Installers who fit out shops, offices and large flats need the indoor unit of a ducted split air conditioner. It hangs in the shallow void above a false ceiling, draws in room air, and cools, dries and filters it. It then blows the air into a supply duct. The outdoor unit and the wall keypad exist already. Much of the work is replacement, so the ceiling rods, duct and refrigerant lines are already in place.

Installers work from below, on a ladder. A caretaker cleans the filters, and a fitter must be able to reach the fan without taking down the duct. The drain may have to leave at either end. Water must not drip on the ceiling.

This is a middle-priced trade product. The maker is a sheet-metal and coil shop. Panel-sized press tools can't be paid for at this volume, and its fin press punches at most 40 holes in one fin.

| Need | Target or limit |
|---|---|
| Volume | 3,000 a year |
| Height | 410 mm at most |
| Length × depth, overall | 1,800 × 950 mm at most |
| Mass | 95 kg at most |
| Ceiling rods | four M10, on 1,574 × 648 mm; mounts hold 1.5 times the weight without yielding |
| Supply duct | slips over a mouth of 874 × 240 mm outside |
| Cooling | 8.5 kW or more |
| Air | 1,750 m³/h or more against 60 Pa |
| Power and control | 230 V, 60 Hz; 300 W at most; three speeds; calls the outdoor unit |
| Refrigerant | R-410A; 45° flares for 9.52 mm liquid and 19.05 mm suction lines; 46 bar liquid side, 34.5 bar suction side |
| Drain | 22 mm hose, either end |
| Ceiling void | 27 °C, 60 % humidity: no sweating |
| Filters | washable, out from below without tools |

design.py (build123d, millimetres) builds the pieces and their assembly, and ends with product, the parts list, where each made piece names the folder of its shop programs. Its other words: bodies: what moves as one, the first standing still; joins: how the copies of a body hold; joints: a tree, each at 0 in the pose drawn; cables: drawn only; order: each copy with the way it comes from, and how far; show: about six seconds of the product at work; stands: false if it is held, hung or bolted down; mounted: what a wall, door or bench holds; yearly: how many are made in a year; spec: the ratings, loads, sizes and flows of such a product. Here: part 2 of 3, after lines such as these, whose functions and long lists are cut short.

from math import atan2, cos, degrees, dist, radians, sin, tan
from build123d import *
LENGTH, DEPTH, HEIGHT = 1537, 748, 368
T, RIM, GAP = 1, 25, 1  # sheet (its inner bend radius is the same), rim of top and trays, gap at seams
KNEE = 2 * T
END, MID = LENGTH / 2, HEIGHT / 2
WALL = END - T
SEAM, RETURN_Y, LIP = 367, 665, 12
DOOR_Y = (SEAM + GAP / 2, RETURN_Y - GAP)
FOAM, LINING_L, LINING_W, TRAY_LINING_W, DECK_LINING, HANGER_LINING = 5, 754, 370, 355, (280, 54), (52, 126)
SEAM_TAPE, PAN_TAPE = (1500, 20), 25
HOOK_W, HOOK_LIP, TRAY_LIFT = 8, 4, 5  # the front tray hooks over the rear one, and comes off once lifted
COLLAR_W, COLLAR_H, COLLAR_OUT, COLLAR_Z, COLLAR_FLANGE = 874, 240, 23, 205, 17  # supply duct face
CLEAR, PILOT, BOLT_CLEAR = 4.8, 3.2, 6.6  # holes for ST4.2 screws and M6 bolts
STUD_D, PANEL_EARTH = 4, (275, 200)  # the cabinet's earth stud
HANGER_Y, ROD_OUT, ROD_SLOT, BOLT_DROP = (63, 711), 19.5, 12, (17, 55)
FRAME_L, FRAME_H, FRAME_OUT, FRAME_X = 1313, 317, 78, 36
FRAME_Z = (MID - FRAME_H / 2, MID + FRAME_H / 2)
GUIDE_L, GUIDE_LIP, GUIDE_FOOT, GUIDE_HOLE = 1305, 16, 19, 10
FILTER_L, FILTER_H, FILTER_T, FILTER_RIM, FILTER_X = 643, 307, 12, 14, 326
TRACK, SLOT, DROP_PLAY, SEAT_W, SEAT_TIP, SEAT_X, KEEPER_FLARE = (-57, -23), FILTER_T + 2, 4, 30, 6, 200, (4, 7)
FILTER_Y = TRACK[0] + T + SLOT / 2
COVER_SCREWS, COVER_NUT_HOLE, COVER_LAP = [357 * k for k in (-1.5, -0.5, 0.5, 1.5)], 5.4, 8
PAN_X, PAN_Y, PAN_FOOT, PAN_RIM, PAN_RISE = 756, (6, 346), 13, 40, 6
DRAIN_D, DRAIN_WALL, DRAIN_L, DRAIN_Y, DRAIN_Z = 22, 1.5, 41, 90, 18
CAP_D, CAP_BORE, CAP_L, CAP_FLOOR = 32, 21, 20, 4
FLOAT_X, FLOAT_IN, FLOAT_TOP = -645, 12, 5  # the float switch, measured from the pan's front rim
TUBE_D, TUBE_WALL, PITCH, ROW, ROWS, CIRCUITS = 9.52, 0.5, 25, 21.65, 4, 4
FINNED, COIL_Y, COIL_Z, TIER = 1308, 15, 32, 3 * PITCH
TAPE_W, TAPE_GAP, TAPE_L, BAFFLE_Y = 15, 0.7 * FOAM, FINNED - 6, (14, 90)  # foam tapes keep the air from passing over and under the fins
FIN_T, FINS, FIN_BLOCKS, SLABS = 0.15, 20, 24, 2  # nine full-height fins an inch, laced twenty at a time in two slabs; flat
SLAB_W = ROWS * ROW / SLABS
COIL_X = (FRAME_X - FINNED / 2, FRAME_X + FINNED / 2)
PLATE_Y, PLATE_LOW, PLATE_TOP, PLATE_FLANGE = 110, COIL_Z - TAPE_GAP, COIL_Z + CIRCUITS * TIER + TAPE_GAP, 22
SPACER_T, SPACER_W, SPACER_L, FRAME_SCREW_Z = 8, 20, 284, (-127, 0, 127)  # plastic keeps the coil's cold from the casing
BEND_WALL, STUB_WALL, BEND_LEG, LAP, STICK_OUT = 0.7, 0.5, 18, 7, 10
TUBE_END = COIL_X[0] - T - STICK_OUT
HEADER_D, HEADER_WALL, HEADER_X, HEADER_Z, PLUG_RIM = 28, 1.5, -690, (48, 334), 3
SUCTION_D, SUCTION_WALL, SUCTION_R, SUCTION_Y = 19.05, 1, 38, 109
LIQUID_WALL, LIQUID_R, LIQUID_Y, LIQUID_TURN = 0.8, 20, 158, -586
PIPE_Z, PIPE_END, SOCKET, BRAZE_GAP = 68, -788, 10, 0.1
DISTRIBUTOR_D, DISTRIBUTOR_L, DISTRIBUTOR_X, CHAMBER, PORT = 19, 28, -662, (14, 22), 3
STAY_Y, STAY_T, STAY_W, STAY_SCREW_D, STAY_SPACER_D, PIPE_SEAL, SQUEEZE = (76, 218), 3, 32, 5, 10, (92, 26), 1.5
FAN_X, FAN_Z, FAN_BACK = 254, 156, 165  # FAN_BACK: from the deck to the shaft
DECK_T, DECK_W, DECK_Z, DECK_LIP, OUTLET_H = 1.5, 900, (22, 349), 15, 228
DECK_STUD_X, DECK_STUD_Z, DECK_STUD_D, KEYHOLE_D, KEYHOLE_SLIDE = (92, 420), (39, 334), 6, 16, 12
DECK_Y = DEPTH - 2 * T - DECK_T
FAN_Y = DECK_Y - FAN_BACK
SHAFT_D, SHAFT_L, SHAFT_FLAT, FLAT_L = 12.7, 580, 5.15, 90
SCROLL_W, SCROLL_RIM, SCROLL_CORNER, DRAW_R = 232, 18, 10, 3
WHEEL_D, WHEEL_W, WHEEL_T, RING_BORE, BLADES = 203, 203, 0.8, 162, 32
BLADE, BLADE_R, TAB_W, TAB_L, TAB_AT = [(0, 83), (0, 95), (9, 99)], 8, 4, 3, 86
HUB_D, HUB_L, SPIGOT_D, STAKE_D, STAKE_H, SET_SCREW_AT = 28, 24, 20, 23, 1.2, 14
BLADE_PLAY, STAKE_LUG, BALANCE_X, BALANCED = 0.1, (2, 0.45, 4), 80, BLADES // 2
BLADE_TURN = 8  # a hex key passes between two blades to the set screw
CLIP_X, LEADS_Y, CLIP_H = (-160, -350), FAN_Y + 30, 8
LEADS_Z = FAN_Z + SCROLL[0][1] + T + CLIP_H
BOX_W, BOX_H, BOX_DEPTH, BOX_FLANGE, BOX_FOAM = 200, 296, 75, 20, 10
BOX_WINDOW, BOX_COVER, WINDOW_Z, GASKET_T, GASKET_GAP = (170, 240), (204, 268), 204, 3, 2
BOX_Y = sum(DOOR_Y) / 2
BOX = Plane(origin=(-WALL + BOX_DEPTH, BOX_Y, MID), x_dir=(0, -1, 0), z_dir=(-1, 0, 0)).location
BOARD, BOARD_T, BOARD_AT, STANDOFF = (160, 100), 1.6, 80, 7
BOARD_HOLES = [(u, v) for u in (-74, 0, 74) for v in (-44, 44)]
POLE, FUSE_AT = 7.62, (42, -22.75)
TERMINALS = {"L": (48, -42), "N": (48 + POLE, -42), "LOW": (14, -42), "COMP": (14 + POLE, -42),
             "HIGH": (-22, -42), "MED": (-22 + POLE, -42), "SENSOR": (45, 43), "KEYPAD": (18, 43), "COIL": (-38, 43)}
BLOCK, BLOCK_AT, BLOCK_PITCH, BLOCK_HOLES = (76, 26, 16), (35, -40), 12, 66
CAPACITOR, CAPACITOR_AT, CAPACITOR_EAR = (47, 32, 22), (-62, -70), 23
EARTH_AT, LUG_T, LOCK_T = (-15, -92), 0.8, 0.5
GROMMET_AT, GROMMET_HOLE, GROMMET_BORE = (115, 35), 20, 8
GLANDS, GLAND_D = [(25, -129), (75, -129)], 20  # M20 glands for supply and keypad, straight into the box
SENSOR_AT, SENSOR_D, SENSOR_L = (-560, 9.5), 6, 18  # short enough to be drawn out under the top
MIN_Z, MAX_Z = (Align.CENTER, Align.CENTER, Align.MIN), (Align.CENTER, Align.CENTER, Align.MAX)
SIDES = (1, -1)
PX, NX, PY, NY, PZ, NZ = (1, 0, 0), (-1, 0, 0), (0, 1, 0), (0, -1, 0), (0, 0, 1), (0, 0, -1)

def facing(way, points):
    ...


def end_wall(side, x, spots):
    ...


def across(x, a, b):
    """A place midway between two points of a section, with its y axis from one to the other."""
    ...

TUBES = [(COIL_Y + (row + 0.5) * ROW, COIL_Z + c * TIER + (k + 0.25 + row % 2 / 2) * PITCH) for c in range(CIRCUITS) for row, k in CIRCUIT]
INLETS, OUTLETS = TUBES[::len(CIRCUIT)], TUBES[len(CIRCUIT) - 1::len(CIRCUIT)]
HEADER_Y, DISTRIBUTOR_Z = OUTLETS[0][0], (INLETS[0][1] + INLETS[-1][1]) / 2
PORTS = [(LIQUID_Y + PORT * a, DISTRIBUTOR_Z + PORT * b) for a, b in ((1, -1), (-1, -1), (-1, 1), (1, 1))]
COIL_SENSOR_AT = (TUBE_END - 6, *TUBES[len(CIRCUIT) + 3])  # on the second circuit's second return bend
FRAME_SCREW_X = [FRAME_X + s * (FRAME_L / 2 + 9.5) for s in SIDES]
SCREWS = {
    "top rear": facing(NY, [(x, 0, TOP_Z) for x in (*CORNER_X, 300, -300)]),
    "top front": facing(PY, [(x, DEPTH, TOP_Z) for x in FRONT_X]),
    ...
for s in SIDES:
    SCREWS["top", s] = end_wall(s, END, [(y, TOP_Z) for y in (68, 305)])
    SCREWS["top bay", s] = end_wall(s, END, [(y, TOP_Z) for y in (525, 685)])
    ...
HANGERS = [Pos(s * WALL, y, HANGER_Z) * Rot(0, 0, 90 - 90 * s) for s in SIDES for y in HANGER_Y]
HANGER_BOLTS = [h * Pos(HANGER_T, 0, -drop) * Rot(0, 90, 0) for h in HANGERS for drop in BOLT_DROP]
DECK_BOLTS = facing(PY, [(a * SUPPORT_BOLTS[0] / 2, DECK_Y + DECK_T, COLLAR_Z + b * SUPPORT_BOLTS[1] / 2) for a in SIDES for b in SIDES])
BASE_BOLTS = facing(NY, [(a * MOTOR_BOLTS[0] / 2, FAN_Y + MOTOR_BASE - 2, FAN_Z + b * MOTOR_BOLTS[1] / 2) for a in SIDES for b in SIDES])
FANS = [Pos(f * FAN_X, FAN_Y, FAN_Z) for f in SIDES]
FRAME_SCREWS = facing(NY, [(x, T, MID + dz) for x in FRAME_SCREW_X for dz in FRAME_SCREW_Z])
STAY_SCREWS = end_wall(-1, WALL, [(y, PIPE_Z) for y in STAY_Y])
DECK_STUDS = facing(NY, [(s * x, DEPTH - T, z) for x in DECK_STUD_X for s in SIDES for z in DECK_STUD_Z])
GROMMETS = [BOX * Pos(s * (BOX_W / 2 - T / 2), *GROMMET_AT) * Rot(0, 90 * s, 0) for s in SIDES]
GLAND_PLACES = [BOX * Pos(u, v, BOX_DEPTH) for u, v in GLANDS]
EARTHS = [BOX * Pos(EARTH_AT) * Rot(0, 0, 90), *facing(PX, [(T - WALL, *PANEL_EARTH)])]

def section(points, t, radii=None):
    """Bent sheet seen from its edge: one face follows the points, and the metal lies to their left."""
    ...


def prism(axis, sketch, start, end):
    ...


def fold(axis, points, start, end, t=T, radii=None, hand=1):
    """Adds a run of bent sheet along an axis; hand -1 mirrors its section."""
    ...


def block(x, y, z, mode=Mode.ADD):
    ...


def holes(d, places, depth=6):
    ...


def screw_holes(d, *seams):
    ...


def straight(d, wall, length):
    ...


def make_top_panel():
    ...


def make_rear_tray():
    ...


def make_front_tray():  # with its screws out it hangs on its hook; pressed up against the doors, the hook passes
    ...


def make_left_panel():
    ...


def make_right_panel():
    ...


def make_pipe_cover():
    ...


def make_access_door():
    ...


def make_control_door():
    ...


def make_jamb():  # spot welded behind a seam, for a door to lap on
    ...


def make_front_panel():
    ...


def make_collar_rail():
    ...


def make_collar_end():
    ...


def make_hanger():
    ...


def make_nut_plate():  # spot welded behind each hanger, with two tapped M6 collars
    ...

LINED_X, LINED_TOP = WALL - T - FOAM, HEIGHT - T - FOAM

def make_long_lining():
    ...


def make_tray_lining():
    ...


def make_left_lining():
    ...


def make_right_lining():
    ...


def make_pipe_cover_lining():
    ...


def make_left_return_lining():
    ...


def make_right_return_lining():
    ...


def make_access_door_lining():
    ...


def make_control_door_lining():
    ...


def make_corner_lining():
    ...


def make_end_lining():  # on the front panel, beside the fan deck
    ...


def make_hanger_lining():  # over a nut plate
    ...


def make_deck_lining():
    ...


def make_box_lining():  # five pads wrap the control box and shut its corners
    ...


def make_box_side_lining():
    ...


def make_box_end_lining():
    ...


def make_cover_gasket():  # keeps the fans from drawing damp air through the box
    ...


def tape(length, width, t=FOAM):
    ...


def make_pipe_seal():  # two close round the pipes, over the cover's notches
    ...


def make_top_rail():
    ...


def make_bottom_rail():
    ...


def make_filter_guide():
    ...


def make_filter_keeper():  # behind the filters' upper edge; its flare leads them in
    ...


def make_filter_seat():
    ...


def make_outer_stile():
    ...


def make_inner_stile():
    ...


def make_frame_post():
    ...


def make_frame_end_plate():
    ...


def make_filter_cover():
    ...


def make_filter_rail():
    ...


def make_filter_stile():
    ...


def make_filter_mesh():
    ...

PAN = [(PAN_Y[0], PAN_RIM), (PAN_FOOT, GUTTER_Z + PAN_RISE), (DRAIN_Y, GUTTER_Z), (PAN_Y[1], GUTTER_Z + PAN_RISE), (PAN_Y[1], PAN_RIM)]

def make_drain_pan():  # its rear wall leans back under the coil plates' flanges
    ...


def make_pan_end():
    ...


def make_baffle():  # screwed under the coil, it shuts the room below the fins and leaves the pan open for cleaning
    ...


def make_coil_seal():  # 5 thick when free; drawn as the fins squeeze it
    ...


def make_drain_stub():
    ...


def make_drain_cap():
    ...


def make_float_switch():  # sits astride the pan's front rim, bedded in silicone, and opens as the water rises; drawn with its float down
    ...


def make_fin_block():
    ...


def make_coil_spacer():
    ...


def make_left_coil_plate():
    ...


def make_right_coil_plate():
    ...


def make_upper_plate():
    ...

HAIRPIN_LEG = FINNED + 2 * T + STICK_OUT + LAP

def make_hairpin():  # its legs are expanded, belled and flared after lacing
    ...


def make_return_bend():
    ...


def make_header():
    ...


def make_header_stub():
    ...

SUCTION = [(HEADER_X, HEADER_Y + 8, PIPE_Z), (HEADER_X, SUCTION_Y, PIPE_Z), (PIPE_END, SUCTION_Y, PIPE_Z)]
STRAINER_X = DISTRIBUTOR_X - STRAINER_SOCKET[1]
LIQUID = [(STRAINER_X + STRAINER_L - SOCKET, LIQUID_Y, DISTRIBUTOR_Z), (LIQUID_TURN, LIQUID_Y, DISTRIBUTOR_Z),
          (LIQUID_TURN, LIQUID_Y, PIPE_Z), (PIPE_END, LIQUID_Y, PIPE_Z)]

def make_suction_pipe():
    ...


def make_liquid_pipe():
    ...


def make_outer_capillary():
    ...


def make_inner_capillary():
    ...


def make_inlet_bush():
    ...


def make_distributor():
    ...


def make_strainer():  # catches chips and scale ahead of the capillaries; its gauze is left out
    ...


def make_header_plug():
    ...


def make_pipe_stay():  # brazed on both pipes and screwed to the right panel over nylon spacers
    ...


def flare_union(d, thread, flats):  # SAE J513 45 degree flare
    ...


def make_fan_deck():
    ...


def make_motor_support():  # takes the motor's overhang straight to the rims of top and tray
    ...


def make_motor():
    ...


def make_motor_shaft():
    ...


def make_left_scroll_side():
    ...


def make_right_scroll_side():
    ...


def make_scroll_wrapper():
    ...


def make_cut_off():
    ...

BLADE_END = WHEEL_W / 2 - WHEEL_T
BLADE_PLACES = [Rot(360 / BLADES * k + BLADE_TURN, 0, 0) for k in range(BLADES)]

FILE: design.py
def make_blade():  # its tabs are folded over the end rings, and lugs are half-sheared against both faces of the centre disc
    tab, (long, high, wide) = (TAB_AT - TAB_W / 2, TAB_AT + TAB_W / 2), STAKE_LUG
    with BuildPart() as part:
        fold("X", BLADE, -BLADE_END, BLADE_END, WHEEL_T, [BLADE_R])
        for s in SIDES:
            block((s * BLADE_END, s * (WHEEL_W / 2 + WHEEL_T)), (-WHEEL_T, 0), tab)
            block((s * WHEEL_W / 2, s * (WHEEL_W / 2 + WHEEL_T)), (-WHEEL_T, TAB_L - WHEEL_T), tab)
        with Locations((-WHEEL_T / 2, -WHEEL_T / 2, TAB_AT)), GridLocations(WHEEL_T + long, 0, 2, 1):
            Box(long, WHEEL_T, wide, mode=Mode.SUBTRACT)
            with Locations((0, high)):
                Box(long, WHEEL_T, wide)
    return part.part


def wheel_plate(d, bore, slot):
    with BuildPart() as part:
        Cylinder(d / 2, WHEEL_T, align=MIN_Z)
        Hole(bore / 2)
        with PolarLocations(0, BLADES, BLADE_TURN):
            add(prism("Z", slot, -1, 2), mode=Mode.SUBTRACT)
    return part.part


def make_centre_disc():
    return wheel_plate(WHEEL_D, SPIGOT_D, offset(section(BLADE, WHEEL_T, [BLADE_R]), BLADE_PLAY, kind=Kind.INTERSECTION))


def make_balance_clip():  # each wheel is balanced in two planes, to G6.3; the balancer picks the blade and the weight
    root = BLADE[0][1]
    with BuildPart() as part:
        block((-5, 5), (-WHEEL_T - 0.5, 0.5), (root - 0.5, root + 5))
        block((-5, 5), (-WHEEL_T, 0), (root, root + 5), Mode.SUBTRACT)
    return part.part


def make_end_ring():
    return wheel_plate(WHEEL_D, RING_BORE, Pos(-WHEEL_T / 2, TAB_AT) * Rectangle(WHEEL_T + 0.3, TAB_W + 0.4))


def hub(head_d, head_h):
    with BuildPart() as part:
        Cylinder(HUB_D / 2, HUB_L, align=MIN_Z)
        Cylinder(SPIGOT_D / 2, WHEEL_T, align=MAX_Z)
        with Locations((0, 0, -WHEEL_T)):
            Cylinder(head_d / 2, head_h, align=MAX_Z)
        Hole(SHAFT_D / 2 + 0.01)
        holes(6, facing(PY, [(0, HUB_D / 2, SET_SCREW_AT)]), HUB_D / 2)
    return part.part


def make_hub():  # its knurled spigot is staked over the centre disc
    return hub(STAKE_D, STAKE_H)


# ---- Controls
def make_control_box():
    u, v, top = BOX_W / 2, BOX_H / 2, BOX_DEPTH - T
    with BuildPart() as part:
        fold("Y", [(-u - BOX_FLANGE, top - T), (-u, top - T), (-u, -T), (u, -T), (u, top - T), (u + BOX_FLANGE, top - T)], KNEE - v, v - KNEE)
        fold("X", [(-v, top), (-v, -T), (v, -T), (v, top)], KNEE - u, u - KNEE)
        holes(PILOT, [BOX.inverse() * place for place in SCREWS["box"] + SCREWS["controls"]])
        holes(GROMMET_HOLE, [BOX.inverse() * place for place in GROMMETS])
        holes(4.2, [(a, b + BOARD_AT) for a, b in BOARD_HOLES])
        holes(STUD_D, [EARTH_AT])
    return part.part


def make_control_cover():
    with BuildPart() as part:
        with Locations((-WALL - GASKET_GAP - T / 2, BOX_Y, WINDOW_Z)):
            Box(T, *BOX_COVER)
        screw_holes(CLEAR, "box cover")
    return part.part


def make_control_board():
    with BuildPart() as part:
        Box(*BOARD, BOARD_T, align=MIN_Z)
        holes(3.2, BOARD_HOLES)
        holes(2.7, [FUSE_AT])
    return part.part


def make_terminal_block():
    with BuildPart() as part:
        Box(*BLOCK[:2], 3, align=MIN_Z)
        Box(4 * BLOCK_PITCH + 2, *BLOCK[1:], align=MIN_Z)
        with Locations((0, 0, 10)), GridLocations(BLOCK_PITCH, 0, 4, 1):
            Box(BLOCK_PITCH - 2, BLOCK[1], BLOCK[2], align=MIN_Z, mode=Mode.SUBTRACT)
        with Locations((0, 0, 10)), GridLocations(BLOCK_PITCH, 14, 4, 2):
            Cylinder(3.5, 3, align=MIN_Z)
        holes(CLEAR, [(s * BLOCK_HOLES / 2, 0) for s in SIDES])
    return part.part


def make_capacitor():
    with BuildPart() as part:
        Box(*CAPACITOR, align=MIN_Z)
        with Locations((0, -CAPACITOR_EAR + 1)):
            Box(12, 14, 3, align=MIN_Z)
        with Locations(*[(s * 12, CAPACITOR[1] / 2 + 4, 11) for s in SIDES]):
            Box(6.3, 8, 0.8)
        holes(CLEAR, [(0, -CAPACITOR_EAR)])
    return part.part


def make_earth_lug():
    with BuildPart() as part:
        Cylinder(4.5, LUG_T, align=MIN_Z)
        block((0, 16), (-2, 2), (0, LUG_T))
        Hole(2.15)
    return part.part


def make_grommet():
    with BuildPart() as part:
        Cylinder(GROMMET_HOLE / 2, T)
        with Locations(*[(0, 0, s * (T / 2 + 1)) for s in SIDES]):
            Cylinder(GROMMET_HOLE / 2 + 1.5, 2)
        Hole(GROMMET_BORE / 2)
    return part.part


def make_sensor():
    stem = SENSOR_D / 2 - 0.2
    with BuildPart() as part:
        Cylinder(stem, SENSOR_L, align=MAX_Z)
        Cylinder(SENSOR_D / 2 + 1.5, 3, align=MIN_Z)
        with Locations((0, 0, -T - 0.2)):
            Cone(stem, SENSOR_D / 2 + 0.5, 3, align=MAX_Z)
    return part.part


def make_coil_sensor():  # stops the compressor when the coil frosts
    with BuildPart() as part:
        Cylinder(TUBE_D / 2 + 0.4, 8)
        block((TUBE_D / 2, TUBE_D / 2 + 7), (-3, 3), (-4, 4))
        Hole(TUBE_D / 2)
        block((-TUBE_D, 0), (-4, 4), (-4, 4), Mode.SUBTRACT)
    return part.part


def make_cable_clip():
    with BuildPart() as part:
        with Locations((0, 0, -CLIP_H)):
            Box(20, 20, 2, align=MIN_Z)
        Cylinder(CLIP_H - 1.5, 8, rotation=(0, 90, 0))
        block((-4, 4), (-3, 3), (-CLIP_H, 0))
        holes(9, [Rot(0, 90, 0)])
    return part.part


def make_gland():
    with BuildPart() as part:
        Cylinder(GLAND_D / 2, 9, align=MAX_Z)
        with BuildSketch():
            RegularPolygon(12, 6, major_radius=False)
        extrude(amount=4)
        Cylinder(9.5, 28, align=MIN_Z)
        with Locations((0, 0, 7)):
            Cylinder(12.5, 16, align=MIN_Z)
        Hole(6)
    return part.part


# ---- Standard fasteners
def pan_screw(d, length, head_d, head_h, point):
    with BuildPart() as part:
        with BuildSketch(Plane.XZ):
            with BuildLine():
                Polyline((0, head_h), (0, -length), (d / 2 - point / 2, -length), (d / 2, point - length), (d / 2, 0), (head_d / 2, 0), (head_d / 2, head_h / 2))
                RadiusArc((head_d / 2, head_h / 2), (head_d / 4, head_h), -head_d / 2)
                Line((head_d / 4, head_h), (0, head_h))
            make_face()
        revolve(axis=Axis.Z)
        with Locations((0, 0, head_h)), PolarLocations(0, 2, angular_range=180):
            Box(d, d / 5, head_h, mode=Mode.SUBTRACT)
    return part.part


def hexagon(flats, height, bore=0, shank=(0, 0)):
    with BuildPart() as part:
        with BuildSketch():
            RegularPolygon(flats / 2, 6, major_radius=False)
        extrude(amount=height)
        if bore:
            Hole(bore / 2)
        else:
            Cylinder(shank[0] / 2, shank[1], align=MAX_Z)
    return part.part


def make_bolt():
    with BuildPart() as part:
        add(hexagon(10, 6, shank=(6, 10)))
        Cylinder(7.1, 1.1, align=MIN_Z)
    return part.part


def make_flange_nut():
    with BuildPart() as part:
        add(hexagon(10, 6, DECK_STUD_D))
        add(straight(14.2, 4.1, 1.1))
    return part.part


def make_thumb_screw():
    with BuildPart() as part:
        Cylinder(8, 3.5, align=MIN_Z)
        chamfer(part.edges().filter_by(GeomType.CIRCLE), 0.4)
        Cylinder(2, 6, align=MAX_Z)
    return part.part


def clinch(d, body, height, shank):
    with BuildPart() as part:
        Cylinder(body / 2, height, align=MIN_Z)
        Cylinder(shank / 2, 0.9, align=MAX_Z)
        Hole(d / 2)
    return part.part


def pin(d, length, align):
    with BuildPart() as part:
        Cylinder(d / 2, length, align=align)
    return part.part


if __name__ == "__main__":
    frame, flip, along_x = Pos(FRAME_X, 0, MID), Rot(0, 180, 0), Plane.YZ.location
    both = (Pos(), flip)

    rail_z, collar_at = FRAME_H / 2 - T, Pos(0, DEPTH - T, COLLAR_Z)
    filters = [Pos(FRAME_X + s * FILTER_X, FILTER_Y, FRAME_Z[0] + 2 * T + FILTER_H / 2) for s in SIDES]
    floor, across_y, cover_holes = frame * Pos(0, 0, -rail_z), Plane.XZ.location, [Pos(x, TRACK[0] - GUIDE_HOLE) for x in COVER_SCREWS]

    left_wall, right_wall = Pos(LINED_X, 0, 0) * along_x, Pos(T - WALL, 0, 0) * along_x
    header, board = Pos(HEADER_X, HEADER_Y, HEADER_Z[0]), BOX * Pos(0, BOARD_AT, STANDOFF)
    long_linings = [((SEAM + DEPTH) / 2, T), *[((DEPTH + s * (LINING_W + GAP)) / 2, LINED_TOP) for s in SIDES]]
    jamb, nut_plate, hanger, long_lining, end_lining = make_jamb(), make_nut_plate(), make_hanger(), make_long_lining(), make_end_lining()
    collar_rail, collar_end, guide, end_plate = make_collar_rail(), make_collar_end(), make_filter_guide(), make_frame_end_plate()
    outer_stile, inner_stile, filter_rail, filter_stile, mesh = make_outer_stile(), make_inner_stile(), make_filter_rail(), make_filter_stile(), make_filter_mesh()
    pan_end, drain_stub, fin_block, hairpin, return_bend = make_pan_end(), make_drain_stub(), make_fin_block(), make_hairpin(), make_return_bend()
    stub, bush, plug, outer_capillary, inner_capillary = make_header_stub(), make_inlet_bush(), make_header_plug(), make_outer_capillary(), make_inner_capillary()
    left_side, right_side, wrapper, cut_off = make_left_scroll_side(), make_right_scroll_side(), make_scroll_wrapper(), make_cut_off()
    blade, disc, ring, wheel_hub, grommet, gland = make_blade(), make_centre_disc(), make_end_ring(), make_hub(), make_grommet(), make_gland()
    screw, board_screw, bolt = pan_screw(4.2, 9.5, 8, 3.1, 3.4), pan_screw(3, 6, 5.6, 2.4, 0.4), make_bolt()
    frame_screw, stay_screw, thumb_screw = pan_screw(4.2, 16, 8, 3.1, 3.4), pan_screw(STAY_SCREW_D, 12, 9.5, 3.7, 0.6), make_thumb_screw()
    clinch_nut, cover_nut, flange_nut = clinch(6, 11, 4, 8.7), clinch(4, 7.9, 2, COVER_NUT_HOLE), make_flange_nut()
    standoff, set_screw, gland_nut, deck_stud = straight(4.2, 0.6, 8), pin(6, 8, MAX_Z), hexagon(27, 6, GLAND_D), pin(DECK_STUD_D, 15, MIN_Z)
    coil_seal, pipe_seal, clip, balance_clip, seat = make_coil_seal(), make_pipe_seal(), make_cable_clip(), make_balance_clip(), make_filter_seat()
    coil_spacer, stay_spacer, pan_tape, seam_tape = make_coil_spacer(), straight(STAY_SPACER_D, 2.35, SPACER_T), tape(TAPE_L, PAN_TAPE), tape(*SEAM_TAPE)
    tray_lining, corner_lining, hanger_lining, deck_lining = make_tray_lining(), make_corner_lining(), make_hanger_lining(), make_deck_lining()
    box_side_lining, box_end_lining = make_box_side_lining(), make_box_end_lining()
    earth_stud, lug, lock_washer, earth_nut = pin(STUD_D, 12, MIN_Z), make_earth_lug(), straight(8, 1.85, LOCK_T), hexagon(7, 3.2, STUD_D)
    assembly = Compound(children=[
        make_top_panel(),  # Top panel-1
        make_rear_tray(),  # Rear tray-1
        make_front_tray(),  # Front tray-1
        make_left_panel(),  # Left panel-1
        make_right_panel(),  # Right panel-1
        make_front_panel(),  # Front panel-1
        make_access_door(),  # Access door-1
        make_control_door(),  # Control door-1
        make_pipe_cover(),  # Pipe cover-1
        *[Pos(-END - FOAM / 2, 0, PIPE_Z) * turn * along_x * pipe_seal for turn in both],  # Pipe seal
        *[Pos(s * (WALL - T), y, MID) * Rot(180 * k, 90 - 90 * s, 0) * jamb for k, y in enumerate(DOOR_Y) for s in SIDES],  # Jamb
        *[collar_at * Rot(0, a, 0) * Pos(0, 0, COLLAR_H / 2) * collar_rail for a in (0, 180)],  # Collar rail
        *[collar_at * Rot(0, a, 0) * Pos(0, 0, COLLAR_W / 2) * collar_end for a in (90, 270)],  # Collar end
        *[place * hanger for place in HANGERS],  # Hanger
        *[place * Pos(-T, 0, -sum(BOLT_DROP) / 2) * Rot(0, 0, 180) * along_x * nut_plate for place in HANGERS],  # Nut plate
        *[Pos(s * (LINING_L + GAP) / 2, KNEE + TRAY_LINING_W / 2, T) * tray_lining for s in SIDES],  # Tray lining
        *[Pos(s * (LINING_L + GAP) / 2, y, z) * long_lining for y, z in long_linings for s in SIDES],  # Long lining
        *[place * seam_tape for place in (Pos(0, SEAM + T, T + FOAM + SEAM_TAPE[1] / 2) * across_y, Pos(0, SEAM, RIM + T) * flip)],  # Seam tape
        left_wall * make_left_lining(),  # Left lining-1
        right_wall * make_right_lining(),  # Right lining-1
        Pos(-T, 0, 0) * right_wall * make_pipe_cover_lining(),  # Pipe cover lining-1
        Pos(0, 2 * T + FOAM) * across_y * make_left_return_lining(),  # Left return lining-1
        Pos(0, 2 * T + FOAM) * across_y * make_right_return_lining(),  # Right return lining-1
        left_wall * make_access_door_lining(),  # Access door lining-1
        right_wall * make_control_door_lining(),  # Control door lining-1
        *[wall * corner_lining for wall in (left_wall, right_wall)],  # Corner lining
        *[Pos(0, DEPTH - 2 * T - FOAM / 2) * Rot(0, 0, a) * Pos(0, FOAM / 2) * across_y * end_lining for a in (0, 180)],  # End lining
        *[place * Pos(-T - FOAM, 0, -sum(BOLT_DROP) / 2) * Rot(0, 0, 180) * along_x * hanger_lining for place in HANGERS],  # Hanger lining
        *[Pos(s * FAN_X, DECK_Y, DECK_Z[0] + 2 * DECK_T + DECK_LINING[1] / 2) * across_y * deck_lining for s in SIDES],  # Deck lining
        frame * Pos(0, 0, rail_z) * make_top_rail(),  # Top rail-1
        frame * Pos(0, 0, -rail_z - T) * make_bottom_rail(),  # Bottom rail-1
        *[frame * up * Pos(0, y, -rail_z) * Rot(0, 0, a) * guide for up in both for y, a in zip(TRACK, (180, 0))],  # Filter guide
        frame * flip * Pos(0, FILTER_Y + SLOT / 2, -rail_z) * make_filter_keeper(),  # Filter keeper-1
        *[floor * Pos(f * FILTER_X + s * SEAT_X, TRACK[0]) * seat for f in SIDES for s in SIDES],  # Filter seat
        *[floor * place * Pos(0, 0, T) * cover_nut for place in cover_holes],  # Cover nut
        *[floor * place * Pos(0, 0, -2 * T) * flip * thumb_screw for place in cover_holes],  # Thumb screw
        *[frame * turn * outer_stile for turn in both],  # Outer stile
        *[frame * turn * inner_stile for turn in both],  # Inner stile
        frame * Pos(0, TRACK[0] - T) * make_frame_post(),  # Frame post-1
        *[frame * turn * end_plate for turn in both],  # Frame end plate
        frame * Pos(0, 0, -FRAME_H / 2) * make_filter_cover(),  # Filter cover-1
        *[f * Rot(0, a, 0) * Pos(0, 0, -FILTER_H / 2) * filter_rail for f in filters for a in (0, 180)],  # Filter rail
        *[f * Rot(0, a, 0) * Pos(0, 0, -FILTER_L / 2) * filter_stile for f in filters for a in (270, 90)],  # Filter stile
        *[f * mesh for f in filters],  # Filter mesh
        make_drain_pan(),  # Drain pan-1
        *[across(FRAME_X, a, b) * pan_tape for a, b in zip(PAN[:3], PAN[1:])],  # Pan tape
        make_baffle(),  # Baffle-1
        *[Pos(FRAME_X, COIL_Y + 2 + TAPE_W / 2, z) * coil_seal for z in (COIL_Z, PLATE_TOP)],  # Coil seal
        *[Pos(x, 0, 0) * pan_end for x in (PAN_X, -PAN_X - T)],  # Pan end
        *[place * drain_stub for s in SIDES for place in end_wall(s, PAN_X, [(DRAIN_Y, DRAIN_Z)])],  # Drain stub
        Pos(PAN_X + DRAIN_L + CAP_FLOOR, DRAIN_Y, DRAIN_Z) * along_x * make_drain_cap(),  # Drain cap-1
        Pos(FLOAT_X, PAN_Y[1], PAN_RIM) * make_float_switch(),  # Float switch-1
        *[Pos(COIL_X[0] + k * FINNED / FIN_BLOCKS, n * SLAB_W, 0) * along_x * fin_block for n in range(SLABS) for k in range(FIN_BLOCKS)],  # Fin block
        make_left_coil_plate(),  # Left coil plate-1
        make_right_coil_plate(),  # Right coil plate-1
        *[Pos(x, 3 * T + SPACER_T / 2, MID) * coil_spacer for x in FRAME_SCREW_X],  # Coil spacer
        make_upper_plate(),  # Upper plate-1
        *[across(TUBE_END + HAIRPIN_LEG, a, b) * hairpin for a, b in zip(TUBES[::2], TUBES[1::2])],  # Hairpin
        *[across(TUBE_END + LAP - BEND_LEG, a, b) * Rot(0, 0, 180) * return_bend for a, b in zip(TUBES[1::2], TUBES[2::2]) if a not in OUTLETS],  # Return bend
        header * make_header(),  # Header-1
        *[place * stub for place in facing(NX, [(TUBE_END + LAP, y, z) for y, z in OUTLETS])],  # Header stub
        *[Pos(HEADER_X, HEADER_Y, z) * turn * plug for z, turn in zip(HEADER_Z, both)],  # Header plug
        make_suction_pipe(),  # Suction pipe-1
        make_liquid_pipe(),  # Liquid pipe-1
        Pos(SPACER_T, 0, 0) * right_wall * make_pipe_stay(),  # Pipe stay-1
        *[right_wall * Pos(y, PIPE_Z) * stay_spacer for y in STAY_Y],  # Stay spacer
        *[place * stay_screw for place in STAY_SCREWS],  # Stay screw
        *[place * bush for place in facing(PX, [(TUBE_END, y, z) for y, z in INLETS])],  # Inlet bush
        *[across(0, INLETS[c], PORTS[c]) * outer_capillary for c in (0, 3)],  # Outer capillary
        *[across(0, INLETS[c], PORTS[c]) * inner_capillary for c in (1, 2)],  # Inner capillary
        Pos(DISTRIBUTOR_X, LIQUID_Y, DISTRIBUTOR_Z) * along_x * make_distributor(),  # Distributor-1
        Pos(STRAINER_X, LIQUID_Y, DISTRIBUTOR_Z) * along_x * make_strainer(),  # Strainer-1
        Pos(SUCTION[-1]) * Rot(0, -90, 0) * flare_union(SUCTION_D, 26.99, 28.5),  # Suction union-1
        Pos(LIQUID[-1]) * Rot(0, -90, 0) * flare_union(TUBE_D, 15.88, 17),  # Liquid union-1
        make_fan_deck(),  # Fan deck-1
        *[place * deck_stud for place in DECK_STUDS],  # Deck stud
        *[place * Pos(0, 0, T + DECK_T * (2 if n < 4 else 1)) * flange_nut for n, place in enumerate(DECK_STUDS)],  # Deck nut
        make_motor_support(),  # Motor support-1
        Pos(0, FAN_Y, FAN_Z) * make_motor(),  # Motor-1
        Pos(0, FAN_Y, FAN_Z) * make_motor_shaft(),  # Motor shaft-1
        *[fan * Pos(SCROLL_W / 2, 0, 0) * left_side for fan in FANS],  # Left scroll side
        *[fan * Pos(-SCROLL_W / 2, 0, 0) * right_side for fan in FANS],  # Right scroll side
        *[fan * wrapper for fan in FANS],  # Scroll wrapper
        *[fan * cut_off for fan in FANS],  # Cut-off
        *[fan * place * blade for fan in FANS for place in BLADE_PLACES],  # Blade
        *[fan * BLADE_PLACES[BALANCED] * Pos(s * BALANCE_X, 0, 0) * balance_clip for fan in FANS for s in SIDES],  # Balance clip
        *[fan * Pos(-WHEEL_T, 0, 0) * along_x * disc for fan in FANS],  # Centre disc
        *[fan * Pos(x, 0, 0) * along_x * ring for fan in FANS for x in (BLADE_END, -WHEEL_W / 2)],  # End ring
        *[fan * along_x * wheel_hub for fan in FANS],  # Hub
        *[fan * Pos(SET_SCREW_AT, 0, SHAFT_FLAT + 8) * set_screw for fan in FANS],  # Set screw
        *[Pos(x, LEADS_Y, LEADS_Z) * clip for x in CLIP_X],  # Cable clip
        BOX * make_control_box(),  # Control box-1
        BOX * Pos(0, 0, -T - BOX_FOAM) * make_box_lining(),  # Box lining-1
        *[BOX * Pos(u, 0, 0) * along_x * box_side_lining for u in (BOX_W / 2, -BOX_W / 2 - BOX_FOAM)],  # Box side lining
        *[BOX * Pos(0, v, 0) * across_y * box_end_lining for v in (BOX_H / 2 + BOX_FOAM, -BOX_H / 2)],  # Box end lining
        Pos(-WALL - GASKET_GAP, 0, 0) * along_x * make_cover_gasket(),  # Cover gasket-1
        make_control_cover(),  # Control cover-1
        board * make_control_board(),  # Control board-1
        *[board * Pos(u, v, -STANDOFF - T) * standoff for u, v in BOARD_HOLES],  # Standoff
        *[board * Pos(u, v, BOARD_T) * board_screw for u, v in BOARD_HOLES],  # Board screw
        BOX * Pos(BLOCK_AT) * make_terminal_block(),  # Terminal block-1
        BOX * Pos(CAPACITOR_AT) * make_capacitor(),  # Run capacitor-1
        *[place * Pos(0, 0, -T) * earth_stud for place in EARTHS],  # Earth stud
        *[place * lug for place in EARTHS],  # Earth lug
        *[place * Pos(0, 0, LUG_T) * lock_washer for place in EARTHS],  # Lock washer
        *[place * Pos(0, 0, LUG_T + LOCK_T) * earth_nut for place in EARTHS],  # Earth nut
        *[place * grommet for place in GROMMETS],  # Grommet
        *[place * gland for place in GLAND_PLACES],  # Gland
        *[place * Pos(0, 0, -T) * flip * gland_nut for place in GLAND_PLACES],  # Gland nut
        Pos(*SENSOR_AT, PLATE_TOP + T) * make_sensor(),  # Room sensor-1

        Pos(COIL_SENSOR_AT) * along_x * make_coil_sensor(),  # Coil sensor-1

        *[place * Pos(0, 0, -depth) * flip * clinch_nut for places, depth in ((DECK_BOLTS, 2 * DECK_T), (BASE_BOLTS, 2 + DECK_T)) for place in places],  # Clinch nut
        *[place * bolt for place in HANGER_BOLTS + DECK_BOLTS + BASE_BOLTS],  # Bolt
        *[place * frame_screw for place in FRAME_SCREWS],  # Frame screw
        *[place * screw for places in SCREWS.values() for place in places],  # Screw
    ])


# ---- The product
def copies(name, first, last=None):
    return [f"{name}-{n}" for n in range(first, (last or first) + 1)]


def put(names, way, travel):
    return {"put": [names] if isinstance(names, str) else names, "from": way, "travel": travel}


def group(name, first, *steps):
    return {"group": name, "steps": [{"put": [first]}, *steps]}


def drive(*seams):
    """A step for the screws of each seam."""
    numbers = [seam for seam, places in SCREWS.items() for _ in places]
    return [put([f"Screw-{n + 1}" for n, its in enumerate(numbers) if its == seam], SCREWS[seam][0].z_axis.direction, 12) for seam in seams]


def in_box(u, v, w):
    return (BOX * Pos(u, v, w)).position


def terminal(name):
    u, v = TERMINALS[name]
    return in_box(u, v + BOARD_AT, STANDOFF + BOARD_T)


def pole(name, row=1):
    return in_box(BLOCK_AT[0] + BLOCK_PITCH * ("PE", "C", "L", "N").index(name) - 1.5 * BLOCK_PITCH, BLOCK_AT[1] + 7 * row, 13)


def wire(colour, *through, d=2.2):
    return {"d": d, "finish": f"{colour} plastic", "through": [["cabinet", point, way] for point, way in through]}


def field_cable(n, d, *through):
    """A sheathed cable from outside, through a gland into the box."""
    gland = GLAND_PLACES[n].position
    return wire("grey", (gland - Vector(45, 0, 0), PX), (gland + Vector(12, 0, 0), PX), *through, d=d)


def through_grommet(dx, dz):
    """The way into the box from the coil's bay."""
    return [(GROMMETS[0].position + Vector(dx, dy, dz), PY) for dy in (-25, 8)]


PAINT, ZINC, STEEL = "#b9bcb6 paint", "zinc steel", "galvanised steel DX51D"
MADE = {
    (STEEL, PAINT): ["Top panel", "Rear tray", "Front tray", "Left panel", "Right panel", "Front panel", "Access door", "Control door", "Pipe cover",
                     "Control cover", "Jamb", "Collar rail", "Collar end", "Nut plate", "Top rail", "Bottom rail", "Filter guide", "Filter keeper",
                     "Filter seat", "Outer stile", "Inner stile", "Frame post", "Frame end plate", "Filter cover", "Upper plate", "Drain pan", "Pan end", "Baffle"],
    (STEEL, ZINC): ["Left coil plate", "Right coil plate", "Fan deck", "Motor support", "Left scroll side", "Right scroll side", "Scroll wrapper",
                    "Cut-off", "Blade", "Centre disc", "End ring", "Control box"],
    ("galvanised steel S350GD", PAINT): ["Hanger"],
    ("mild steel S235", PAINT): ["Drain stub"],
    ("mild steel S235", ZINC): ["Hub"],
    ("aluminium 6063-T6", "aluminium"): ["Filter rail", "Filter stile"],
    ("aluminium 1050-H14", "aluminium"): ["Fin block"],
    ("copper", "copper"): ["Hairpin", "Return bend", "Header", "Header stub", "Suction pipe", "Liquid pipe", "Outer capillary", "Inner capillary"],
    ("brass C260", "brass"): ["Pipe stay"],
    ("PVC", "grey plastic"): ["Coil spacer"],
    ("brass C360", "brass"): ["Inlet bush", "Distributor", "Header plug"],
    ("foam", "dark grey foam"): ["Long lining", "Tray lining", "Left lining", "Right lining", "Pipe cover lining", "Left return lining", "Right return lining",
                                 "Access door lining", "Control door lining", "Corner lining", "End lining", "Hanger lining", "Deck lining",
                                 "Box lining", "Box side lining", "Box end lining", "Cover gasket", "Pipe seal"],
    ("FR4", "green plastic"): ["Control board"],
}
PIECES = {name: {"folder": name.lower().replace(" ", "_").replace("-", "_"), "material": material, "finish": finish}
          for (material, finish), names in MADE.items() for name in names}
for name in ("Blade", "Hub", "Hairpin"):
    PIECES[name]["set"] = True
PIECES["Hub"]["threads"] = [{"male": False, "d": 6, "pitch": 1, "from": [0, HUB_D / 2, SET_SCREW_AT], "to": [0, SHAFT_D / 2, SET_SCREW_AT]}]
MOTOR = "double-shaft PSC fan motor 230 V 267 W, three speeds, on a resilient base, with thermal protector"
PIECES |= {
    "Motor": {"bought": MOTOR, "material": "steel", "finish": "grey paint", "grams": 8000},
    "Motor shaft": {"bought": MOTOR, "material": "steel C45", "finish": "steel", "grams": 570},
    "Filter mesh": {"bought": "crimped aluminium filter mesh 641 x 305 x 10", "material": "aluminium", "finish": "#85898d aluminium", "grams": 250},
    "Drain cap": {"bought": "push-on rubber cap for 22 mm pipe", "material": "rubber EPDM", "finish": "black rubber", "grams": 12},
    "Float switch": {"bought": "drain pan float switch, slotted for a 1 mm rim, opens on rising water", "material": "PA6", "finish": "white plastic", "grams": 15},
    "Coil seal": {"bought": "self-adhesive soft EPDM foam tape 15 x 5", "material": "foam", "finish": "dark grey foam", "grams": 10},
    "Pan tape": {"bought": "self-adhesive polyethylene foam tape 25 x 5", "material": "foam", "finish": "dark grey foam", "grams": 15},
    "Seam tape": {"bought": "self-adhesive polyethylene foam tape 20 x 5", "material": "foam", "finish": "dark grey foam", "grams": 14},
    "Strainer": {"bought": "spun copper refrigerant strainer 5/8 inch, 100 mesh, 3/8 inch socket, 48 bar", "material": "copper", "finish": "copper", "grams": 18},
    "Stay spacer": {"bought": "nylon spacer 10 x 5.3 x 8", "material": "PA6", "finish": "white plastic", "grams": 0.5},
    "Balance clip": {"bought": "blower wheel balancing clip", "material": "spring steel", "finish": "zinc steel", "grams": 0.5, "flexible": True},
    "Coil sensor": {"bought": "clip-on NTC pipe probe 10 kOhm for 9.52 mm tube", "material": "PA6", "finish": "black plastic", "grams": 0.8, "flexible": True},
    "Cable clip": {"bought": "self-adhesive cable clip for 9 mm", "material": "PA6", "finish": "white plastic", "grams": 1.5},
    "Suction union": {"bought": "SAE flare half union 3/4 inch, 1 1/16-14 UNF", "material": "brass", "finish": "brass", "grams": 80},
    "Liquid union": {"bought": "SAE flare half union 3/8 inch, 5/8-18 UNF", "material": "brass", "finish": "brass", "grams": 30},
    "Terminal block": {"bought": "four-pole barrier terminal block 300 V 20 A", "material": "bakelite", "finish": "black plastic", "grams": 40},
    "Run capacitor": {"bought": "motor run capacitor CBB61 5 uF 450 V", "material": "PBT-GF30 V0", "finish": "black plastic", "grams": 45},
    "Room sensor": {"bought": "push-in NTC air probe 10 kOhm", "material": "TPE", "finish": "black plastic", "grams": 5},
    "Earth lug": {"bought": "ring terminal M4", "material": "copper", "finish": "tin", "grams": 0.7},
    "Grommet": {"bought": "rubber membrane grommet 20 x 8", "material": "rubber EPDM", "finish": "black rubber", "grams": 2},
    "Gland": {"bought": "cable gland M20x1.5, clamps 6 to 12 mm", "material": "PA6", "finish": "black plastic", "grams": 9,
              "threads": [{"male": True, "d": GLAND_D, "pitch": 1.5, "from": [0, 0, 0], "to": [0, 0, -9]}]},
    "Gland nut": {"bought": "gland lock nut M20x1.5", "material": "PA6", "finish": "black plastic", "grams": 2,
                  "threads": [{"male": False, "d": GLAND_D, "pitch": 1.5, "from": [0, 0, 0], "to": [0, 0, 6]}]},
    "Screw": {"bought": "TAPPING 4.2x9.5", "finish": "chrome"},
    "Bolt": {"bought": "serrated hexagon flange bolt DIN 6921 M6x10, 8.8, yellow zinc", "material": "steel", "finish": "brass", "grams": 6,
             "threads": [{"male": True, "d": 6, "pitch": 1, "from": [0, 0, 0], "to": [0, 0, -10]}]},
    "Frame screw": {"bought": "TAPPING 4.2x16", "finish": "chrome"},
    "Stay screw": {"bought": "ISO7045 M5x12"},
    "Thumb screw": {"bought": "knurled thumb screw DIN 653 M4x6", "material": "steel", "finish": "zinc steel", "grams": 6,
                    "threads": [{"male": True, "d": 4, "pitch": 0.7, "from": [0, 0, 0], "to": [0, 0, -6]}]},
    "Cover nut": {"bought": "CLINCH M4", "finish": PAINT},
    "Deck stud": {"bought": "STUD M6x15"},
    "Deck nut": {"bought": "serrated hexagon flange nut DIN 6923 M6", "material": "steel", "finish": "zinc steel", "grams": 3,
                 "threads": [{"male": False, "d": DECK_STUD_D, "pitch": 1, "from": [0, 0, 0], "to": [0, 0, 6]}]},
    "Clinch nut": {"bought": "CLINCH M6"},
    "Set screw": {"bought": "ISO4026 M6x8"},
    "Standoff": {"bought": "STANDOFF M3x8"},
    "Board screw": {"bought": "ISO7045 M3x6"},
    "Earth stud": {"bought": "STUD M4x12"},
    "Lock washer": {"bought": "serrated lock washer DIN 6798 A 4.3", "material": "spring steel", "finish": "zinc steel", "grams": 0.2},
    "Earth nut": {"bought": "ISO4032 M4"},
}


def joined(how, host, *guests):
    return [[guest, host, how] for names in guests for guest in ([names] if isinstance(names, str) else names)]


HAIRPINS = copies("Hairpin", 1, len(TUBES) // 2)
CAPILLARIES = ["Outer capillary-1", "Inner capillary-1", "Inner capillary-2", "Outer capillary-2"]
LINED = {
    "Top panel-1": copies("Long lining", 3, 6), "Rear tray-1": copies("Tray lining", 1, 2), "Drain pan-1": copies("Pan tape", 1, 3),
    "Front tray-1": copies("Long lining", 1, 2) + copies("Seam tape", 1, 2), "Fan deck-1": copies("Deck lining", 1, 2),
    "Left panel-1": ["Left lining-1", "Left return lining-1"], "Right panel-1": ["Right lining-1", "Right return lining-1"],
    "Front panel-1": copies("End lining", 1, 2) + copies("Corner lining", 1, 2), "Pipe cover-1": ["Pipe cover lining-1", *copies("Pipe seal", 1, 2)],
    "Access door-1": ["Access door lining-1"], "Control door-1": ["Control door lining-1"], "Control cover-1": ["Cover gasket-1"],
    "Control box-1": ["Box lining-1", *copies("Box side lining", 1, 2), *copies("Box end lining", 1, 2)],
}
JOINS = [
    # Spot welds
    *joined("weld", "Left panel-1", "Jamb-1", "Nut plate-1"),
    *joined("weld", "Right panel-1", "Jamb-2", "Nut plate-3"),
    *joined("weld", "Front panel-1", "Jamb-3", "Jamb-4", "Nut plate-2", "Nut plate-4", copies("Collar rail", 1, 2), copies("Collar end", 1, 2)),
    *joined("weld", "Bottom rail-1", copies("Filter guide", 1, 2)),
    *joined("weld", "Top rail-1", copies("Filter guide", 3, 4), "Filter keeper-1"),
    *joined("weld", "Filter guide-1", copies("Filter seat", 1, 4)),
    *[j for n in (1, 3) for j in joined("weld", f"Filter guide-{n}", copies("Outer stile", 1, 2), "Frame post-1")],
    *[j for n in (2, 4) for j in joined("weld", f"Filter guide-{n}", copies("Inner stile", 1, 2))],
    # Self-adhesive foam and clips
    *[j for host, linings in LINED.items() for j in joined("glue", host, linings)],
    *[[f"Hanger lining-{n + 1}", host, "glue"] for n, host in enumerate(["Left lining-1", "Corner lining-1", "Right lining-1", "Corner lining-2"])],
    ["Coil seal-1", "Baffle-1", "glue"], ["Coil seal-2", "Upper plate-1", "glue"],
    *joined("glue", "Scroll wrapper-2", copies("Cable clip", 1, 2)),
    # Every tube is expanded in both plates and in every collar; some of these grips are listed, as crimps
    *[j for plate in ("Left coil plate-1", "Right coil plate-1") for j in joined("crimp", plate, HAIRPINS[0], HAIRPINS[-1])],
    *joined("crimp", "Fin block-1", HAIRPINS), *joined("crimp", HAIRPINS[0], copies("Fin block", 2, SLABS * FIN_BLOCKS)),
    # All refrigerant joints are torch brazed with silver alloy
    *joined("solder", "Header-1", copies("Header stub", 1, CIRCUITS), copies("Header plug", 1, 2), "Suction pipe-1"),
    *joined("solder", "Pipe stay-1", "Suction pipe-1", "Liquid pipe-1"),
    *joined("solder", "Distributor-1", CAPILLARIES, "Strainer-1"), ["Strainer-1", "Liquid pipe-1", "solder"],
    ["Suction union-1", "Suction pipe-1", "solder"], ["Liquid union-1", "Liquid pipe-1", "solder"],
    *joined("press", "Motor support-1", copies("Clinch nut", 1, 8)),
    *joined("press", "Control box-1", copies("Standoff", 1, len(BOARD_HOLES)), "Earth stud-1"),
    *joined("snap", "Control box-1", copies("Grommet", 1, 2)),
    *joined("press", "Front panel-1", copies("Deck stud", 1, len(DECK_STUDS))),
    *joined("press", "Filter guide-1", copies("Cover nut", 1, len(COVER_SCREWS))),
    ["Coil sensor-1", "Return bend-7", "clamp"], ["Float switch-1", "Drain pan-1", "glue"],
    ["Earth stud-2", "Right panel-1", "press"], ["Room sensor-1", "Upper plate-1", "snap"], ["Drain cap-1", "Drain stub-1", "press"],
]
for c in range(CIRCUITS):
    pins = HAIRPINS[6 * c:6 * c + 6]
    JOINS += [j for k in range(5) for j in joined("solder", f"Return bend-{5 * c + k + 1}", pins[k:k + 2])]
    JOINS += [*joined("solder", f"Inlet bush-{c + 1}", pins[0], CAPILLARIES[c]), [f"Header stub-{c + 1}", pins[-1], "solder"]]
WHEELS, ORDER = [], []
for n in (1, 2):
    blades, pair = copies("Blade", BLADES * (n - 1) + 1, BLADES * n), (2 * n - 1, 2 * n)
    WHEELS += [*blades, *copies("End ring", *pair), f"Centre disc-{n}", f"Hub-{n}", f"Set screw-{n}", *copies("Balance clip", *pair)]
    JOINS += [*joined("weld", f"Pan end-{n}", "Drain pan-1", f"Drain stub-{n}"),  # TIG seams
              *[j for rail in copies("Filter rail", *pair) for j in joined("weld", rail, copies("Filter stile", *pair))],  # TIG tacks
              *joined("weld", f"Scroll wrapper-{n}", f"Left scroll side-{n}", f"Right scroll side-{n}"),  # spot welds
              *[j for ring in copies("End ring", *pair) for j in joined("stake", ring, blades)],
              *joined("stake", f"Centre disc-{n}", blades, f"Hub-{n}"), *joined("clamp", blades[BALANCED], copies("Balance clip", *pair)),
              *[[f"Filter rail-{pair[0]}", seat, "rests"] for seat in copies("Filter seat", *pair)]]
    ORDER += [
        group(f"wheel {n}", f"Centre disc-{n}", put(f"Hub-{n}", PX, 30), put(f"Set screw-{n}", PZ, 12), put(blades, PX, 135),
              put(f"End ring-{pair[0]}", PX, 10), put(f"End ring-{pair[1]}", NX, 10),
              put(copies("Balance clip", *pair), -BLADE_PLACES[BALANCED].z_axis.direction, 8)),
        group(f"scroll {n}", f"Scroll wrapper-{n}", put(f"Left scroll side-{n}", PX, 40), put(f"Right scroll side-{n}", NX, 40)),
        group(f"blower {n}", f"@scroll {n}", {"put": [f"@wheel {n}"], "path": [[0, 0, 49], [0, 300, 0]]},
              {"put": [f"Cut-off-{n}"], "path": [[0, 0, 25], [0, 80, 0]]}, *drive(*[("cut-off", SIDES[n - 1], s) for s in SIDES])),
        group(f"filter {n}", f"Filter mesh-{n}", put(f"Filter rail-{pair[0]}", NZ, 20), put(f"Filter rail-{pair[1]}", PZ, 20),
              put(f"Filter stile-{pair[0]}", PX, 20), put(f"Filter stile-{pair[1]}", NX, 20)),
    ]
ORDER += [
    group("lower guide", "Filter guide-1", put(copies("Cover nut", 1, len(COVER_SCREWS)), PZ, 10), put(copies("Filter seat", 1, 4), PY, 10)),
    group("top rail", "Top rail-1", put([*copies("Filter guide", 3, 4), "Filter keeper-1"], NZ, 20)),
    group("frame", "Bottom rail-1", put(["@lower guide", "Filter guide-2"], PZ, 20), put([*copies("Outer stile", 1, 2), "Frame post-1"], PZ, 20),
          put(copies("Inner stile", 1, 2), PZ, 20), put("@top rail", PZ, 30), put("@filter 1", PX, FILTER_L + 20), put("@filter 2", NX, FILTER_L + 20),
          put("Filter cover-1", NZ, 10), put(copies("Thumb screw", 1, len(COVER_SCREWS)), NZ, 10),
          put("Frame end plate-1", PX, 30), put("Frame end plate-2", NX, 30), *drive(("end plate", 1), ("end plate", -1))),
    group("pan", "Drain pan-1", put("Pan end-1", PX, 15), put("Pan end-2", NX, 15), put("Drain stub-1", PX, 10), put("Drain stub-2", NX, 10),
          put("Pan tape-1", NY, 20), put(copies("Pan tape", 2, 3), NZ, 20), put("Float switch-1", PZ, 40)),
    group("left side", "Left panel-1", put(["Jamb-1", "Nut plate-1"], NX, 20), put("Left lining-1", NX, 20), put("Left return lining-1", PY, 20),
          put("Hanger lining-1", NX, 20)),
    group("right side", "Right panel-1", put(["Jamb-2", "Nut plate-3"], PX, 20), put("Earth stud-2", NX, 15), put("Right lining-1", PX, 20),
          put("Right return lining-1", PY, 20), put(["Hanger lining-3", *copies("Stay spacer", 1, 2)], PX, 20),
          *[put(f"{name}-2", PX, 15) for name in ("Earth lug", "Lock washer", "Earth nut")]),
    group("baffle", "Baffle-1", put("Coil seal-1", PZ, 20)),
    group("coil", "Left coil plate-1", *[put(block, NX, 20) for block in copies("Fin block", 1, SLABS * FIN_BLOCKS)[::-1]], put("Right coil plate-1", NX, 20),
          put(HAIRPINS, PX, HAIRPIN_LEG + 10), put(copies("Return bend", 1, 5 * CIRCUITS) + copies("Inlet bush", 1, CIRCUITS), NX, 10),
          put(copies("Header stub", 1, CIRCUITS), NX, 10), put("Header-1", NX, 10), put("Header plug-1", NZ, 10), put("Header plug-2", PZ, 10),
          put("Suction pipe-1", PY, 10), put(CAPILLARIES, NX, 120), put("Distributor-1", PX, 20), put("Strainer-1", PX, 12), put("Liquid pipe-1", PX, 14),
          put("Pipe stay-1", NX, 40), put(["Suction union-1", "Liquid union-1"], NX, 14),
          put("@baffle", NZ, 20), *drive("baffle"), put("Coil sensor-1", PY, 12)),
    group("support", "Motor support-1", put(copies("Clinch nut", 1, 4), NY, 10), put(copies("Clinch nut", 5, 8), PY, 10)),
    group("fan deck", "Fan deck-1", put("@support", NY, 30), put(copies("Bolt", 9, 12), PY, 14), put(["Motor-1", "Motor shaft-1"], NY, 30),
          *[{"put": [f"Bolt-{n}", f"Bolt-{n + 2}"], "path": [[0, -11, 0], [0, 0, 40 * s]]} for n, s in zip((13, 14), SIDES)],
          put("@blower 1", PX, 400), put("@blower 2", NX, 400), *drive("scrolls"), put(copies("Cable clip", 1, 2), PZ, 20),
          {"put": copies("Deck lining", 1, 2), "path": [[0, -20, 0], [0, 0, -70]]}),
    group("front", "Front panel-1", put(copies("Deck stud", 1, len(DECK_STUDS)), PY, 20), put(["Jamb-3", "Nut plate-2"], NX, 20),
          put(["Jamb-4", "Nut plate-4"], PX, 20), put(copies("Collar rail", 1, 2), PY, 30), put(copies("Collar end", 1, 2), PY, 30),
          put(copies("End lining", 1, 2), NY, 20), put("Corner lining-1", NX, 20), put("Corner lining-2", PX, 20),
          put("Hanger lining-2", NX, 20), put("Hanger lining-4", PX, 20),
          {"put": ["@fan deck"], "path": [[KEYHOLE_SLIDE, 0, 0], [0, -100, 0]]}, put(copies("Deck nut", 1, len(DECK_STUDS)), NY, 15)),
    group("left door", "Access door-1", put("Access door lining-1", NX, 20)),
    group("control door", "Control door-1", put(copies("Gland", 1, 2), NX, 12), put(copies("Gland nut", 1, 2), PX, 12)),
    group("controls", "Control box-1", put([*copies("Standoff", 1, len(BOARD_HOLES)), "Earth stud-1"], PX, 15),
          put("Grommet-1", NY, 10), put("Grommet-2", PY, 10),
          put(["Control board-1", "Terminal block-1", "Run capacitor-1", "Earth lug-1"], NX, 90), put("Lock washer-1", NX, 90),
          put([*copies("Board screw", 1, len(BOARD_HOLES)), "Earth nut-1"], NX, 90), *drive("controls"),
          put("@control door", NX, 20), *drive("box"), put("Control door lining-1", PX, 90), put("Box side lining-1", NY, 20),
          put("Box side lining-2", PY, 20), put("Box end lining-1", PZ, 20), put("Box end lining-2", NZ, 20), put("Box lining-1", PX, 15)),
    group("control cover", "Control cover-1", put("Cover gasket-1", PX, 10)),
    group("pipe cover", "Pipe cover-1", put("Pipe cover lining-1", PX, 10)),
    group("top", "Top panel-1", put(copies("Long lining", 3, 6), NZ, 30)),
    group("upper plate", "Upper plate-1", put("Coil seal-2", NZ, 20)),
    group("front tray", "Front tray-1", put(copies("Long lining", 1, 2), PZ, 30), put("Seam tape-1", PY, 10), put("Seam tape-2", PZ, 10)),
    group("rear tray", "Rear tray-1", put(copies("Tray lining", 1, 2), PZ, 30), put("@pan", PZ, 50)),
    {"put": ["@coil"]}, put(copies("Coil spacer", 1, 2), NY, 10), put("@frame", NY, 50), put("@left side", PX, 120), put("@right side", NX, 200),
    put(copies("Frame screw", 1, len(FRAME_SCREWS)), NY, 18), put(copies("Stay screw", 1, 2), NX, 14),
    put("@rear tray", NZ, 50), *drive("low rear", ("low", 1), ("low", -1)),
    put("@upper plate", PZ, 50), *drive("upper plate"), put("Room sensor-1", PZ, 40),
    put("@top", PZ, 40), *drive("top rear", ("top", 1), ("top", -1)),
    put("@front", NZ, 50), *drive("top front"),
    put(["@left door", "@controls"], NZ, 370), *drive(*[(seam, s) for seam in ("door", "top bay") for s in SIDES]),
    {"put": ["@front tray"], "path": [[0, 0, TRAY_LIFT], [0, HOOK_W + 3, 0], [0, 0, -45]]}, *drive("low front"),
    {"put": ["@pipe cover"], "path": [[-FOAM - 2, 0, 0], [0, 0, 50], [-60, 0, 0]]}, put("@control cover", NX, 20), *drive("pipe cover", "box cover"),
    put("Pipe seal-1", PZ, 15), put("Pipe seal-2", NZ, 10),
    put(copies("Hanger", 1, 2), PX, 20), put(copies("Bolt", 1, 4), PX, 14), put(copies("Hanger", 3, 4), NX, 20), put(copies("Bolt", 5, 8), NX, 14),
    put("Drain cap-1", PX, 25),
]
EARTH, CABINET_EARTH = [(place * Pos(14, 0, LUG_T)).position for place in EARTHS]
SHEATH_END, MOTOR_SHEATH_END = in_box(GLANDS[0][0], -95, 35), in_box(-90, 10, GROMMET_AT[1])
FLOAT_LEADS = [(FLOAT_X + 4 * s, PAN_Y[1] - FLOAT_IN, PAN_RIM + FLOAT_TOP) for s in SIDES]
TABS = [in_box(CAPACITOR_AT[0] + s * 12, CAPACITOR_AT[1] + CAPACITOR[1] / 2 + 8, 11) for s in SIDES]

product = {
    "name": "Low-height ducted air conditioner, indoor unit",
    "yearly": 3000,
    "pieces": PIECES,
    "bodies": {"cabinet": ["Rear tray-1"], "fan": ["Motor shaft-1", *WHEELS]},
    "joins": JOINS,
    "joints": [{"name": "fan", "type": "hinge", "on": "cabinet", "moves": "fan", "at": [0, FAN_Y, FAN_Z], "axis": NX}],
